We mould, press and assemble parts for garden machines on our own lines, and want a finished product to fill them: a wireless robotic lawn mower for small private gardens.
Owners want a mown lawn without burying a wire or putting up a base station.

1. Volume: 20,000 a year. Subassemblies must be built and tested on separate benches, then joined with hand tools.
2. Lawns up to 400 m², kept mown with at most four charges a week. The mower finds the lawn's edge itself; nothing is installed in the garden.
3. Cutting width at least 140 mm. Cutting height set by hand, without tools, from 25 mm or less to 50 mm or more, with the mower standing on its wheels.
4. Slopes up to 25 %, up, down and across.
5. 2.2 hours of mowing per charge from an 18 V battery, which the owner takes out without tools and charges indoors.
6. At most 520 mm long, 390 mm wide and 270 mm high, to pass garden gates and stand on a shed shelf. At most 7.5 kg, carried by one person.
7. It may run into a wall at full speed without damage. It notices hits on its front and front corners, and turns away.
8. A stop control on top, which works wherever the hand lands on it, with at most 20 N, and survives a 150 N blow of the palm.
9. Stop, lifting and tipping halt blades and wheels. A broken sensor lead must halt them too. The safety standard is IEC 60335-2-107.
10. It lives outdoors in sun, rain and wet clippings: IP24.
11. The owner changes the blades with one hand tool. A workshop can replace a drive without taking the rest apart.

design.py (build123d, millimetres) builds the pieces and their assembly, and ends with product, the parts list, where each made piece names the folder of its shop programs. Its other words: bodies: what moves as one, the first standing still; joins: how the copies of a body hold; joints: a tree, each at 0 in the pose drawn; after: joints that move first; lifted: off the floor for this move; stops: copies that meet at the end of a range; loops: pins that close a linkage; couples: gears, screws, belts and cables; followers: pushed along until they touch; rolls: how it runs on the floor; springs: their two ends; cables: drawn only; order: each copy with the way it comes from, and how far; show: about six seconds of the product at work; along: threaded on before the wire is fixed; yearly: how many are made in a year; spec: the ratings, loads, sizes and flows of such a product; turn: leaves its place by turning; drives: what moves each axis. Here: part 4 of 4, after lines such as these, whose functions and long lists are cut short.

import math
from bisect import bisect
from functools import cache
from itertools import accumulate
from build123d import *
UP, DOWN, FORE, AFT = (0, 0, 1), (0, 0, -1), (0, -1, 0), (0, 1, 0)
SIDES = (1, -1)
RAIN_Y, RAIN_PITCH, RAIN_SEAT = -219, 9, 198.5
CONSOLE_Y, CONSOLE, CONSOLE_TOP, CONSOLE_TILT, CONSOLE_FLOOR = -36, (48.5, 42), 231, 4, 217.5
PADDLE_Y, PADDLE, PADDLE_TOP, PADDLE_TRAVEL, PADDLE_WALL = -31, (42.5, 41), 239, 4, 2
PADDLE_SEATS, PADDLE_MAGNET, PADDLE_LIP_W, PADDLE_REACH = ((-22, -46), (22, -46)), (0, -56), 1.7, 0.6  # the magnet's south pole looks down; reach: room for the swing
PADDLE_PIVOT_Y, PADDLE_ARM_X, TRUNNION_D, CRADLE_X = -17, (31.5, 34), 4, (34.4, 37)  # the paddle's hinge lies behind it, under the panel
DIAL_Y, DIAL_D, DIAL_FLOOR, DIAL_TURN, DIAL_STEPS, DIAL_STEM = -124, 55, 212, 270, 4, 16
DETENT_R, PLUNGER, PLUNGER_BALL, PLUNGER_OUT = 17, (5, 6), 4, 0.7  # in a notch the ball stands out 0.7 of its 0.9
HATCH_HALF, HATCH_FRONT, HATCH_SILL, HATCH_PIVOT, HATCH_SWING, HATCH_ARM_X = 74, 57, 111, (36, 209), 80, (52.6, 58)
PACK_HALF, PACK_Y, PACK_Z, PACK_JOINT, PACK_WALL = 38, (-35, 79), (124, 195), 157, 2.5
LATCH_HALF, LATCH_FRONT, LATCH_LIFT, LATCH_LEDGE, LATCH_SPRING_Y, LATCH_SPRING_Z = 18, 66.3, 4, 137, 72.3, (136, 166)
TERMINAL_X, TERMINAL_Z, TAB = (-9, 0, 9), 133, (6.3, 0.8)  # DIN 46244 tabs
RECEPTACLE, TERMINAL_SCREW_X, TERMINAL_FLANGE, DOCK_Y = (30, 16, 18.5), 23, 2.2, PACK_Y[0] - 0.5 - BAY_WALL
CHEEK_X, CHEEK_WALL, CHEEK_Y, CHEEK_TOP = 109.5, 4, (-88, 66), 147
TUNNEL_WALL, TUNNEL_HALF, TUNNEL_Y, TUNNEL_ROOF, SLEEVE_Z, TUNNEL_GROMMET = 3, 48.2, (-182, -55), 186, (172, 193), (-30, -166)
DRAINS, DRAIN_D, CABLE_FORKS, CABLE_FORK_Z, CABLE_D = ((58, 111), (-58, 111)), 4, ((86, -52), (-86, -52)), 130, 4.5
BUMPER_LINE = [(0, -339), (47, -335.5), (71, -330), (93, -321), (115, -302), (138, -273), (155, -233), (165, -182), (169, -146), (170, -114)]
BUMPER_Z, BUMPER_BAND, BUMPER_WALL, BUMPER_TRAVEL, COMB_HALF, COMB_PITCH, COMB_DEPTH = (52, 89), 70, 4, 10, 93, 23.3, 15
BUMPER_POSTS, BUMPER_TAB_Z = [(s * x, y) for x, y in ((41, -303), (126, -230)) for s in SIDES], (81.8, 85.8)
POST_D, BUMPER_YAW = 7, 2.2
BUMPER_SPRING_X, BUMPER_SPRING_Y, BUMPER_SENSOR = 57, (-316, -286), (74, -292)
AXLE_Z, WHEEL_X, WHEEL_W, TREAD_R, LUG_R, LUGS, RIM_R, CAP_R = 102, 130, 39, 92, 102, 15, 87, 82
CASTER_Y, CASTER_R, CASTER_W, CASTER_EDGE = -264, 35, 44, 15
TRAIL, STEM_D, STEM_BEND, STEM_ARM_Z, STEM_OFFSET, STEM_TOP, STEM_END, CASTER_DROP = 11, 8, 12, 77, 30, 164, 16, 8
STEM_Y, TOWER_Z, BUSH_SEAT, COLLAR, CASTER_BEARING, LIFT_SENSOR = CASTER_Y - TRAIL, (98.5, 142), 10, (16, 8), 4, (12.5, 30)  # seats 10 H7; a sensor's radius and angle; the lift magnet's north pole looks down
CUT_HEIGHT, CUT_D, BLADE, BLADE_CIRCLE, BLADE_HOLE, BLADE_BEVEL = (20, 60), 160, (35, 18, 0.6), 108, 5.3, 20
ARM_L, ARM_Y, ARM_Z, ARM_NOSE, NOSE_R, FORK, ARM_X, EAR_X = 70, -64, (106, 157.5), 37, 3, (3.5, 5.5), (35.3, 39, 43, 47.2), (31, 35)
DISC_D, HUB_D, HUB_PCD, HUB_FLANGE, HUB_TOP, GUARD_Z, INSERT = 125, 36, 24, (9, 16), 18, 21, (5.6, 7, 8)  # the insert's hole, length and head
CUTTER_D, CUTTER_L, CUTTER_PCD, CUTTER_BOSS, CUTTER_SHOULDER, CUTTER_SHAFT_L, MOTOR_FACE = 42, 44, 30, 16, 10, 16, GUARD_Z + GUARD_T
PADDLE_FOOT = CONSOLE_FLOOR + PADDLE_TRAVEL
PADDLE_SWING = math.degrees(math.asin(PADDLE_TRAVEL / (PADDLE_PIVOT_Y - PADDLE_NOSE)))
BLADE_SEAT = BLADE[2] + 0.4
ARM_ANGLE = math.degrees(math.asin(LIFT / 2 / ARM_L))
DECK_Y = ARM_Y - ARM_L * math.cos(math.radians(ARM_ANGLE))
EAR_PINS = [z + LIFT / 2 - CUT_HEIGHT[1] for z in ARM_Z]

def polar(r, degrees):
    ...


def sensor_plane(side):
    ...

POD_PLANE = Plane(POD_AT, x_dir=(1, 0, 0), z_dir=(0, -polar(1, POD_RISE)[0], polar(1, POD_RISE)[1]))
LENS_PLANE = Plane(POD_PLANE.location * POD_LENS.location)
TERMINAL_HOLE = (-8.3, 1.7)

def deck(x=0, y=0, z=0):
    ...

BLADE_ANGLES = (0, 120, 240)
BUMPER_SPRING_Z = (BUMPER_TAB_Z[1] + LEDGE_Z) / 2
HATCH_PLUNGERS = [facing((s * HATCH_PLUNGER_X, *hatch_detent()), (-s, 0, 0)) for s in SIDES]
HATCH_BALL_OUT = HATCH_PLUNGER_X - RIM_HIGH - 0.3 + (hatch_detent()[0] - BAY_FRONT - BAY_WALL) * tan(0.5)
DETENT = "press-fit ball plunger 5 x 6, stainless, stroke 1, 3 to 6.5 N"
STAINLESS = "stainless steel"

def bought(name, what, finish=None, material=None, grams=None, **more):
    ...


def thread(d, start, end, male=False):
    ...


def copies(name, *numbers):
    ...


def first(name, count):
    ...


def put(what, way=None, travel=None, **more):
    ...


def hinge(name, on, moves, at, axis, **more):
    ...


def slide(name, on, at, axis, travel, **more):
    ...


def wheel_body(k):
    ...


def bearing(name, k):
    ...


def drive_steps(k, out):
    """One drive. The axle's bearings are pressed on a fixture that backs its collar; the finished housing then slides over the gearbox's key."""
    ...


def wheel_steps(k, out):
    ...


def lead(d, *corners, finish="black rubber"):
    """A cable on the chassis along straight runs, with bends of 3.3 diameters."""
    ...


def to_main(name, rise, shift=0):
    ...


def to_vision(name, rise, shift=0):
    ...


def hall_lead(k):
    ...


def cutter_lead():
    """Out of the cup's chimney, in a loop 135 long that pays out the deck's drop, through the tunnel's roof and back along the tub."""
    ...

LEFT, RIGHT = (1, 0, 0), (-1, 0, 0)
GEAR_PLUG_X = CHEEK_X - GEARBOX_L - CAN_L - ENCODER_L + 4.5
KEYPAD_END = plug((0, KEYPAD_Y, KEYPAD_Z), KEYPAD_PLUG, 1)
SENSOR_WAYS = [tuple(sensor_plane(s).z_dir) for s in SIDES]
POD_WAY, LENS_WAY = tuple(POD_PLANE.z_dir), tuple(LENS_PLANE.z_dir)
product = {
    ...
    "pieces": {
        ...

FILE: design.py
        **bought("Axle cap", "push-on axle cap 8 mm, domed, steel", "blackened zinc steel", "spring steel", 1.5, flexible=True), **bought("Caster washer", "ISO7089 M8", STAINLESS),
        **bought("Dial ring", "push-on retaining clip for a 16 mm shaft, 28 x 0.4, stainless", STAINLESS, "stainless steel 301", 1.4, flexible=True),
        **{name: facts for kind in ("Detent", "Hatch") for name, facts in (
            bought(f"{kind} plunger", DETENT, STAINLESS, "stainless steel 303", 0.3) | bought(f"{kind} ball", DETENT, "hardened steel", "hardened steel", 0.26)).items()},
        **bought("Lift magnet", "ring magnet 12 x 8 x 4, magnetised along, neodymium", "nickel", "neodymium", 1.9), **bought("Paddle magnet", "MAGNET 6x3"), **bought("Bumper magnet", "MAGNET 10x4"),
        **bought("Worm washer", "shim ring DIN 988 12 x 18 x 1", STAINLESS, "stainless steel 304", 1.1),
        **bought("Worm pin", "grooved pin ISO 8740 3 x 20, stainless", STAINLESS, "stainless steel 303", 1.1), **bought("Hatch pin", "grooved pin ISO 8740 3 x 10, stainless", STAINLESS, "stainless steel 303", 0.55),
        **bought("Wheel washer", "penny washer M5, 30 x 1.5, zinc steel", "zinc steel", "mild steel", 8.1), **bought("Hub washer", "large washer ISO 7093 M4, 12 x 1, stainless", STAINLESS, "stainless steel 304", 0.8),
        **bought("Rain pin", "ISO7045 M3x6", STAINLESS), **bought("Rain nut", "ISO4032 M3", STAINLESS), **bought("Rain tag", "solder tag M3, straight", "tinned", "brass, tinned", 0.1),
        **bought("Blade screw", "mower blade screw M4 x 6 with a 5 x 1 shoulder, stainless, pre-coated with thread lock", STAINLESS, "stainless steel 304", 1.7, threads=[thread(4, (0, 0, -BLADE_SEAT), (0, 0, -BLADE_SEAT - 6), True)]),
        **bought("Blade insert", "headed heat-set insert M4 x 7, knurl 6.3 for a 5.6 hole, head 8, brass", "brass", "brass", 1.1, threads=[thread(4, (0, 0, -INSERT[1]), (0, 0, 1))]),
        **bought("Disc screw", "ISO7045 M4x10"), **bought("Hub screw", "ISO7045 M4x10", STAINLESS), **bought("Collar screw", "ISO4026 M4x4", STAINLESS),
        **bought("Gearbox screw", "ISO7045 M3x8"), **bought("Blade motor screw", "ISO7045 M3x6"), **bought("Housing bolt", "TAPPING 4.2x16"), **bought("Wheel screw", "ISO7045 M5x12"),
        **bought("Shell screw", "TAPPING 4.2x16"), **bought("Panel screw", "TAPPING 2.9x9.5"), **bought("Pod screw", "TAPPING 2.9x13"),
        **{f"{name} screw": {"bought": "TAPPING 3.5x13"} for name in ("Bay", "Bumper", "Cup")},
        **{f"{name} screw": {"bought": "TAPPING 2.9x8"} for name in ("Inlay", "Keypad", "Terminal", "Board")}, **bought("Guide screw", "TAPPING 2.9x8", "black paint")},
    "bodies": {
        "chassis": ["Chassis-1"], "left wheel": wheel_body(1), "right wheel": wheel_body(2),
        "dial": ["Height dial-1", "Dial ring-1", "Height worm-1", "Worm pin-1", "Detent plunger-1"], "detent": ["Detent ball-1"],
        "lower arm": ["Lift arm-1", *copies("Pivot pin", 1, 2)], "upper arm": ["Lift arm-2", *copies("Pivot pin", 3, 4)],
        "deck": ["Motor cup-1", "Grommet-1", "Guard plate-1", "Blade motor-1", *first("Cup screw", 4), *first("Blade motor screw", 4), *copies("Pivot pin", 5, 6, 7, 8)],
        "disc": ["Blade motor shaft-1", "Disc key-1", "Disc hub-1", "Hub washer-1", "Hub screw-1", "Blade disc-1", *first("Disc screw", 3), *first("Blade insert", 3), *first("Blade screw", 3)],
        **{f"blade {k}": [f"Blade-{k}"] for k in (1, 2, 3)},
        "caster": ["Caster stem-1", "Lift magnet-1", "Inner spacer-1", *first("Outer spacer", 2), "Caster washer-1", "Axle cap-1", *first("Caster collar", 3), *first("Collar screw", 3), *first("Caster bearing inner", 2)],
        "caster wheel": [*first("Caster half", 2), *first("Caster bearing outer", 2)],
        "bumper": ["Bumper-1", *first("Bumper magnet", 4)], "paddle": ["Stop paddle-1", "Paddle magnet-1"], "hatch": ["Hatch-1", *first("Hatch pin", 2), *first("Hatch plunger", 2)],
        **{f"hatch detent {k}": [f"Hatch ball-{k}"] for k in (1, 2)},
        "pack": ["Pack base-1", "Pack cover-1", "Cell block-1", "Cell pad-1", "Pack receptacle-1", "Latch spring-1"], "latch": ["Pack latch-1"]},
    # Every screw in a metal thread takes medium thread lock, and the O-rings take grease; neither is drawn
    "joins": [
        *([f"{a}-{k}", f"{b}-{k}", how] for k in (1, 2) for a, b, how in (
            ("Tyre", "Wheel", "snap"), ("Wheel cap", "Wheel", "snap"), ("Wheel hub", "Wheel", "press"),
            ("Axle seal", "Axle housing", "press"), ("Transducer", "Sensor sleeve", "press"), ("Caster bearing outer", "Caster half", "press"))),
        *([f"{a}-{k}", b, how] for k in (1, 2) for a, b, how in (("Sensor sleeve", "Shell-1", "snap"), ("Hatch pin", "Hatch-1", "press"), ("Hatch plunger", "Hatch-1", "glue"),
                                                                   ("Caster bush", "Chassis-1", "press"), ("Cheek plug", "Chassis-1", "snap"))),
        *([f"Axle bearing {a}-{k}", f"{b}-{(k + 1) // 2}", "press"] for k in (1, 2, 3, 4) for a, b in (("inner", "Axle"), ("outer", "Axle housing"))),
        *([pin, holder, "press"] for pin, holder in zip(first("Pivot pin", 8), copies("Lift arm", 1, 1, 2, 2) + 4 * ["Motor cup-1"])),
        *([insert, "Blade disc-1", "press"] for insert in first("Blade insert", 3)),  # knurled and set in hot
        *([tab, "Terminal block-1", "glue"] for tab in first("Terminal blade", 3)),  # potted in epoxy behind their shoulders
        *([disc, "Bumper-1", "glue"] for disc in first("Bumper magnet", 4)),
        ["Caster half-1", "Caster half-2", "weld"], ["Pack cover-1", "Pack base-1", "weld"],  # ultrasonic
        ["Axle cap-1", "Caster stem-1", "clamp"], ["Dial ring-1", "Height dial-1", "clamp"], ["Lift magnet-1", "Caster stem-1", "glue"],
        ["Height dial-1", "Height worm-1", "press"],  # a light push fit: the flat drives, and the ring keeps the dial in the shell
        ["Paddle magnet-1", "Stop paddle-1", "glue"], ["Camera window-1", "Camera pod-1", "glue"], ["Camera-1", "Camera pod-1", "glue"], ["Worm pin-1", "Height worm-1", "press"],
        # Screws hold these two; the glue is a bead of sealant round the pod's rim and the bay's mouth. It also closes the shell's small screw holes and the drives' flanges
        ["Camera pod-1", "Shell-1", "glue"], ["Battery bay-1", "Shell-1", "glue"],
        ["Front seam strip-1", "Shell-1", "glue"], ["Rear seam strip-1", "Shell-1", "glue"], ["Bay strip-1", "Battery bay-1", "glue"], ["Roof strip-1", "Battery bay-1", "glue"], ["Cell pad-1", "Cell block-1", "glue"],  # all self-adhesive
        ["Grommet-1", "Motor cup-1", "snap"], ["Grommet-2", "Chassis-1", "snap"], ["Detent plunger-1", "Height dial-1", "press"]],
    "joints": [
        hinge("left wheel", "chassis", "left wheel", (CHEEK_X, 0, AXLE_Z), LEFT), hinge("right wheel", "chassis", "right wheel", (-CHEEK_X, 0, AXLE_Z), LEFT),
        hinge("dial", "chassis", "dial", (0, DIAL_Y, SLEEVE_Z[1]), UP, range=[0, DIAL_TURN], holds_by=["Detent ball-1", "Shell-1"]),  # the O-ring's drag and the worm's friction hold with the detent
        slide("detent", "dial", (0, DIAL_Y + DETENT_R, DIAL_FLOOR), UP, PLUNGER_OUT),
        hinge("lift", "chassis", "upper arm", (0, ARM_Y, ARM_Z[1]), LEFT, range=[0, 2 * ARM_ANGLE]), hinge("lower arm", "chassis", "lower arm", (0, ARM_Y, ARM_Z[0]), LEFT),
        hinge("deck", "upper arm", "deck", (0, DECK_Y, CUT_HEIGHT[1] + EAR_PINS[1]), LEFT), hinge("disc", "deck", "disc", (0, DECK_Y, CUT_HEIGHT[1] + MOTOR_FACE), UP),
        *(hinge(f"blade {k}", "disc", f"blade {k}", deck(*polar(BLADE_CIRCLE / 2, a)).position, UP) for k, a in enumerate(BLADE_ANGLES, 1)),
        {"name": "caster", "type": "turn-slide", "on": "chassis", "moves": "caster", "at": [0, STEM_Y, TOWER_Z[0]], "axis": list(DOWN), "range": {"slide": [0, CASTER_DROP]}, "lifted": True},
        hinge("caster wheel", "caster", "caster wheel", (0, CASTER_Y, CASTER_R), LEFT),
        {"name": "bumper", "type": "turn-slide", "on": "chassis", "moves": "bumper", "at": [0, BUMPER_POSTS[0][1], BUMPER_TAB_Z[0]], "axis": list(AFT), "about": list(UP),
         "range": {"slide": [0, BUMPER_TRAVEL], "turn": [-BUMPER_YAW, BUMPER_YAW]}, "after": {"bumper.slide": BUMPER_TRAVEL / 2}},
        hinge("paddle", "chassis", "paddle", (0, PADDLE_PIVOT_Y, PADDLE_FOOT), LEFT, range=[0, PADDLE_SWING]),
        hinge("hatch", "chassis", "hatch", (0, *HATCH_PIVOT), LEFT, range=[0, HATCH_SWING], holds_by=["Hatch ball-1", "Battery bay-1"]),
        *(slide(f"hatch detent {k}", "hatch", place.position, way, 0.9 - HATCH_BALL_OUT) for k, (place, way) in enumerate(zip(HATCH_PLUNGERS, (RIGHT, LEFT)), 1)),
        slide("pack", "chassis", (0, PACK_Y[0], PACK_JOINT), AFT, 160, comes_out=True, after={"hatch": HATCH_SWING, "latch": LATCH_LIFT}),
        slide("latch", "pack", (0, LATCH_SPRING_Y, LATCH_LEDGE), UP, LATCH_LIFT)],
    "loops": [{"between": ["lower arm", "deck"], "at": [0, DECK_Y, CUT_HEIGHT[1] + EAR_PINS[0]], "axis": list(LEFT)}],
    "couples": [{"follows": "lift", "drive": "dial", "ratio": 2 * ARM_ANGLE / DIAL_TURN, "between": ["Lift arm-2", "Height worm-1"]}],
    "followers": [{"joint": "detent", "between": ["Detent ball-1", "Shell-1"], "toward": -1}, *({"joint": f"hatch detent {k}", "between": [f"Hatch ball-{k}", "Battery bay-1"], "toward": 1} for k in (1, 2))],
    "stops": [{"joint": joint, "at": at, "between": [a, b]} for joint, at, a, b in (
        ("dial", 0, "Height worm-1", "Chassis-1"), ("dial", DIAL_TURN, "Height worm-1", "Chassis-1"), ("bumper.slide", 0, "Bumper-1", "Chassis-1"), ("bumper.slide", BUMPER_TRAVEL, "Bumper-1", "Chassis-1"),
        ("paddle", 0, "Stop paddle-1", "Console panel-1"), ("paddle", PADDLE_SWING, "Stop paddle-1", "Shell-1"), ("hatch", 0, "Hatch-1", "Shell-1"), ("hatch", HATCH_SWING, "Hatch-1", "Shell-1"),
        ("latch", 0, "Pack latch-1", "Pack base-1"), ("latch", LATCH_LIFT, "Pack latch-1", "Pack cover-1"),
        ("caster.slide", 0, "Caster collar-1", "Caster bush-1"), ("caster.slide", CASTER_DROP, "Caster collar-2", "Caster bush-2"))],
    "springs": [
        *({"copy": f"Paddle spring-{k}", "from": ["chassis", [*p, CONSOLE_FLOOR]], "to": ["paddle", [*p, PADDLE_TOP - PADDLE_WALL]]} for k, p in enumerate(PADDLE_SEATS, 1)),
        *({"copy": f"Bumper spring-{k}", "from": ["bumper", [s * BUMPER_SPRING_X, BUMPER_SPRING_Y[0], BUMPER_SPRING_Z]], "to": ["chassis", [s * BUMPER_SPRING_X, BUMPER_SPRING_Y[1], BUMPER_SPRING_Z]]} for k, s in enumerate(SIDES, 1)),
        {"copy": "Latch spring-1", "from": ["latch", [0, LATCH_SPRING_Y, LATCH_SPRING_Z[0]]], "to": ["pack", [0, LATCH_SPRING_Y, LATCH_SPRING_Z[1]]]}],
    "drives": [
        *({"joint": name, "by": [f"Gearmotor-{k}", f"Gearmotor shaft-{k}"], "rated": 2, "peak": 4, "speed": 180} for k, name in ((1, "left wheel"), (2, "right wheel"))),
        {"joint": "disc", "by": ["Blade motor-1", "Blade motor shaft-1"], "rated": 0.16, "peak": 0.35, "speed": 18000}],
    # Rails. Pack: 18 V, 4 Ah, with its own protection, through a 15 A fuse on the main board, which a diode blows if the pack is reversed; 1.7 A mowing, 12 A peak.
    #   A transistor behind the fuse switches all that follows: the power key turns it on, and the controller holds it until the key, a low pack or five idle minutes end the run.
    #   18 V: two H-bridges, limited to 2.1 A, feed the gearmotors, 0.9 A rated and 2 A peak. A three-phase bridge feeds the blade motor, 3.3 A rated;
    #     a comparator on its shunt chops it at 7.3 A, which gives the peak torque, and the controller stops it after a second over 5 A.
    #   5 V, 2 A, step-down converter on the main board: encoders, the blade motor's Hall sensors, buzzer, vision board, camera, sonar transformers.
    #   3.3 V, one regulator on each of main and vision board: controller, tilt sensor, keypad, Hall switches, processor module.
    # Cables. Terminal blades: plus, thermistor and minus, soldered on, to the main board. Each gearmotor: six cores, motor and encoder, to its bridge and the controller.
    #   Blade motor: three phases and five Hall cores in one sheath. Keypad: keys, lamps, the stop signal and the paddle's field. Link: 5 V, serial line and four switch lines.
    #   Camera (USB), two transducers, two rain pins, two bumper and two lift Hall boards go to the vision board. Leads of different kinds have different plugs.
    #   The leads to the shell are 150 longer than drawn, so that it can be lifted and unplugged, and their plugs aren't drawn.
    #   So are the gearmotors' leads, whose plugs lie 60 from the motors and follow them out through the cheeks
    # Sensors. Stop paddle: 5.9 mT up and 11.2 down; outside 3.7 to 8.3 it reads stop, so a lost or reversed magnet stops the mower too. It trips after 2.2 of its 4 degrees.
    #   The Hall boards switch on by 4.4 mT and off by 0.4, and their fields reverse: bumper 7.3 mT at rest and nil after 2.5 of its 10 mm; caster 10.7 mT on the ground
    #   and nil after 4 of its 8 mm. Their outputs only pull down, so a dead or unplugged board reads as hit or lifted.
    # Stop. The paddle, either lift switch and the tilt sensor clear a latch that only the start key sets again. Without it, in hardware, both wheel bridges
    #   and the blade's bridge short their windings. There are no friction brakes. The boards are lacquered
    "cables": [
        *(lead(d, (x, DOCK_Y - 2 + TERMINAL_HOLE[0], TERMINAL_Z), (x, DOCK_Y - 2 + TERMINAL_HOLE[0], 110), (x * 0.44, -24, 92), (x * 0.44, 30, 92), *to_main("supply", 26, x * 0.44), finish=colour)
          for x, d, colour in zip(TERMINAL_X, (2.6, 1.5, 2.6), ("red plastic", "white plastic", "black plastic"))),
        *(lead(4, (s * GEAR_PLUG_X, 14, AXLE_Z), (s * GEAR_PLUG_X, 45, AXLE_Z), *to_main(name, 30)) for s, name in zip(SIDES, ("left", "right"))),
        cutter_lead(),
        lead(CABLE_D, *to_vision("link", 23)[::-1], (70, -194, 132), *((CABLE_FORKS[0][0], y, CABLE_FORK_Z) for y in (-130, 24)), (78, 44, 98), *to_main("link", 28), finish="grey plastic"),
        lead(3.5, KEYPAD_END, (50, *KEYPAD_END[1:]), (56, -40, 170), (81, -10, 138), (84, 46, 138), (84, 60, 96), *to_main("keypad", 24), finish="grey plastic"),
        lead(2.2, LENS_PLANE.from_local_coords((0, 0, -9)), LENS_PLANE.from_local_coords((0, 0, -15.5)), POD_PLANE.from_local_coords((0, -4, -11)), (-34, -290, 146), (-40, -252, 140), *to_vision("camera", 26)),
        *(lead(2.4, sensor_plane(s).offset(-12).origin, sensor_plane(s).offset(-45).origin, *to_vision(name, 25)) for s, name in zip(SIDES, ("left sonar", "right sonar"))),
        *(lead(1.4, (s * RAIN_PITCH / 2, RAIN_Y + 10.5, RAIN_SEAT - 2.7), (s * RAIN_PITCH / 2, RAIN_Y + 10.5, 170), *to_vision("rain", 25, s), finish="blue plastic") for s in SIDES),
        *(hall_lead(k) for k in (1, 2, 3, 4))],
    "rolls": {"along": list(FORE), "wheels": [["left wheel", "Tyre-1"], ["right wheel", "Tyre-2"], ["caster wheel", "Caster half-1"]]},
    "order": [
        put("Chassis-1"), put("Caster bush-1", DOWN, 30), put("Caster bush-2", UP, 30),
        {"group": "lift", "steps": [
            put("Motor cup-1"), put("Lift arm-1", AFT, 60), put("Pivot pin-5", LEFT, 25), put("Pivot pin-6", RIGHT, 25),
            put("Lift arm-2", AFT, 60), put("Pivot pin-7", LEFT, 25), put("Pivot pin-8", RIGHT, 25), put("Height worm-1", FORE, 80)]},
        # The cup's grommet goes round the motor's lead on the bench, and the tunnel's once the plugs are through
        {"group": "cutter", "steps": [
            put("Guard plate-1"), put(["Blade motor-1", "Blade motor shaft-1"], UP, 30), put(first("Blade motor screw", 4), DOWN, 40), put("Disc key-1", path=[[12, 0, 0], [0, 0, -30]]),
            put("Disc hub-1", DOWN, 30), put("Hub washer-1", DOWN, 20), put("Hub screw-1", DOWN, 25), put("@lift", UP, 60), put(first("Cup screw", 4), DOWN, 40), put("Grommet-1", UP, 80)]},
        put("@cutter", DOWN, 180), put("Grommet-2", UP, 15), put("Worm washer-1", UP, 25), put("Worm pin-1", LEFT, 170),
        put(copies("Pivot pin", 1, 3), LEFT, 130), put(copies("Pivot pin", 2, 4), RIGHT, 130), put("Cheek plug-1", LEFT, 70), put("Cheek plug-2", RIGHT, 70),
        *drive_steps(1, LEFT), *drive_steps(2, RIGHT),
        {"group": "caster", "steps": [
            put("Caster stem-1"), put("Caster collar-1", UP, 65), put("Collar screw-1", AFT, 30), put("Caster collar-3", LEFT, 50), put("Collar screw-3", AFT, 30), put("Outer spacer-2", LEFT, 40),
            {"group": "caster wheel", "steps": [put("Caster half-1"), put("Caster half-2", RIGHT, 10), put(bearing("Caster", 1), LEFT, 25), put("Inner spacer-1", RIGHT, 30), put(bearing("Caster", 2), RIGHT, 25)]},
            put("@caster wheel", LEFT, 50), put("Outer spacer-1", LEFT, 20), put("Caster washer-1", LEFT, 20), put("Axle cap-1", LEFT, 20)]},
        put("@caster", DOWN, 120), put("Caster collar-2", UP, 80), put("Collar screw-2", path=[[0, 10, 0], [0, 0, 80]]), put("Lift magnet-1", UP, 70),
        put(["Main board-1", "Vision board-1", *first("Hall board", 4)], UP, 170), put(first("Board screw", 13), UP, 170),
        {"group": "shell", "steps": [
            put("Shell-1"), put(["Keymat-1", "Dial O-ring-1", *first("Paddle spring", 2), *first("Rain pin", 2)], UP, 45), put(first("Rain tag", 2), DOWN, 110), put(first("Rain nut", 2), DOWN, 110),
            {"group": "paddle", "steps": [put("Stop paddle-1"), put("Paddle magnet-1", DOWN, 10)]}, put("@paddle", UP, 25), put("Console panel-1", UP, 30), put(first("Panel screw", 4), DOWN, 130),
            put("Top inlay-1", UP, 50), put(first("Inlay screw", 5), DOWN, 130),  # it covers the panel's gate
            {"group": "dial", "steps": [put("Height dial-1"), put(["Detent plunger-1", "Detent ball-1"], DOWN, 22)]}, put("@dial", UP, 45), put("Dial ring-1", DOWN, 120),
            put("Keypad board-1", DOWN, 120), put(first("Keypad screw", 4), DOWN, 130),
            {"group": "pod", "steps": [put("Camera pod-1"), put("Camera-1", path=[[-3 * v for v in LENS_WAY], [-35 * v for v in POD_WAY]]), put("Camera window-1", LENS_WAY, 20)]},
            put("@pod", POD_WAY, 30), put(first("Pod screw", 2), [-v for v in POD_WAY], 110),
            *(put(f"{name}-{k}", way, 25) for k, way in enumerate(SENSOR_WAYS, 1) for name in ("Sensor sleeve", "Transducer")),
            {"group": "bay", "steps": [
                {"group": "pack", "steps": [put("Pack base-1"), put(["Cell block-1", "Pack receptacle-1"], UP, 40), put("Cell pad-1", UP, 10), put("Pack latch-1", UP, 70), put("Latch spring-1", UP, 50), put("Pack cover-1", UP, 45)]},
                put("@pack"), put("Battery bay-1", FORE, 170, aside={"Pack latch-1": [0, 0, LATCH_LIFT]}), {"group": "terminals", "steps": [put("Terminal block-1"), put(first("Terminal blade", 3), FORE, 30)]}, put("@terminals", FORE, 25), put(first("Terminal screw", 2), FORE, 25),
                put("Pack guide-1", AFT, 80), put(first("Guide screw", 2), AFT, 80), put(["Bay strip-1", "Roof strip-1"], UP, 10)]},
            {"group": "hatch", "steps": [put("Hatch-1"), *(put(what, way, 35) for k, way in ((1, LEFT), (2, RIGHT)) for what in (f"Hatch pin-{k}", [f"Hatch plunger-{k}", f"Hatch ball-{k}"]))]},
            put("@hatch", AFT, 110), put("@bay", DOWN, 130), put(first("Bay screw", 4), DOWN, 130),  # the bay's slots rise round the hatch's pins
            put(["Front seam strip-1", "Rear seam strip-1"], DOWN, 10)]},
        put("@shell", UP, 130), put(first("Shell screw", 8), DOWN, 210),
        put(first("Bumper spring", 2), DOWN, 90), {"group": "bumper", "steps": [put("Bumper-1"), put(first("Bumper magnet", 4), UP, 10)]}, put("@bumper", DOWN, 100),
        put(first("Bumper keeper", 2), DOWN, 90), put(first("Bumper screw", 4), DOWN, 100),
        *wheel_steps(1, LEFT), *wheel_steps(2, RIGHT),
        {"group": "disc", "steps": [put("Blade disc-1"), put(first("Blade insert", 3), UP, 12), put(first("Blade", 3), DOWN, 10), put(first("Blade screw", 3), DOWN, 15)]},
        put("@disc", DOWN, 80), put(first("Disc screw", 3), DOWN, 80)],
    "show": [
        {"move": {"dial": 135}, "seconds": 1}, {"move": {"roll": 300, "disc": -2880}, "seconds": 2.5, "steady": True}, {"move": {"bumper.slide": BUMPER_TRAVEL / 2, "bumper.turn": BUMPER_YAW}, "seconds": 0.3},
        {"move": {"roll": 180, "bumper.slide": 0, "bumper.turn": 0, "disc": -3960}, "seconds": 1}, {"move": {"paddle": PADDLE_SWING}, "seconds": 0.3}, {"move": {"paddle": 0, "hatch": HATCH_SWING}, "seconds": 1}],
    # Splash-proof by seals above and by overlaps round the cheeks and the hatch; what creeps in leaves by two drains under the main board.
    "spec": {"size": [350, 470, None], "grams": 6800, "volts": 18, "watts": 30, "ip": 24, "run_hours": 2.2,
             "loads": [{"on": "Bumper-1", "newtons": 150, "way": list(AFT), "at": [0, BUMPER_LINE[0][1], BUMPER_BAND + 8]},  # a wall at full speed
                       {"on": "Guard plate-1", "newtons": 67, "way": list(UP), "at": [0, DECK_Y, CUT_HEIGHT[1] + MOTOR_FACE]},  # grounded on the deck
                       {"joint": "dial", "newton_metres": 1.5}]},
}
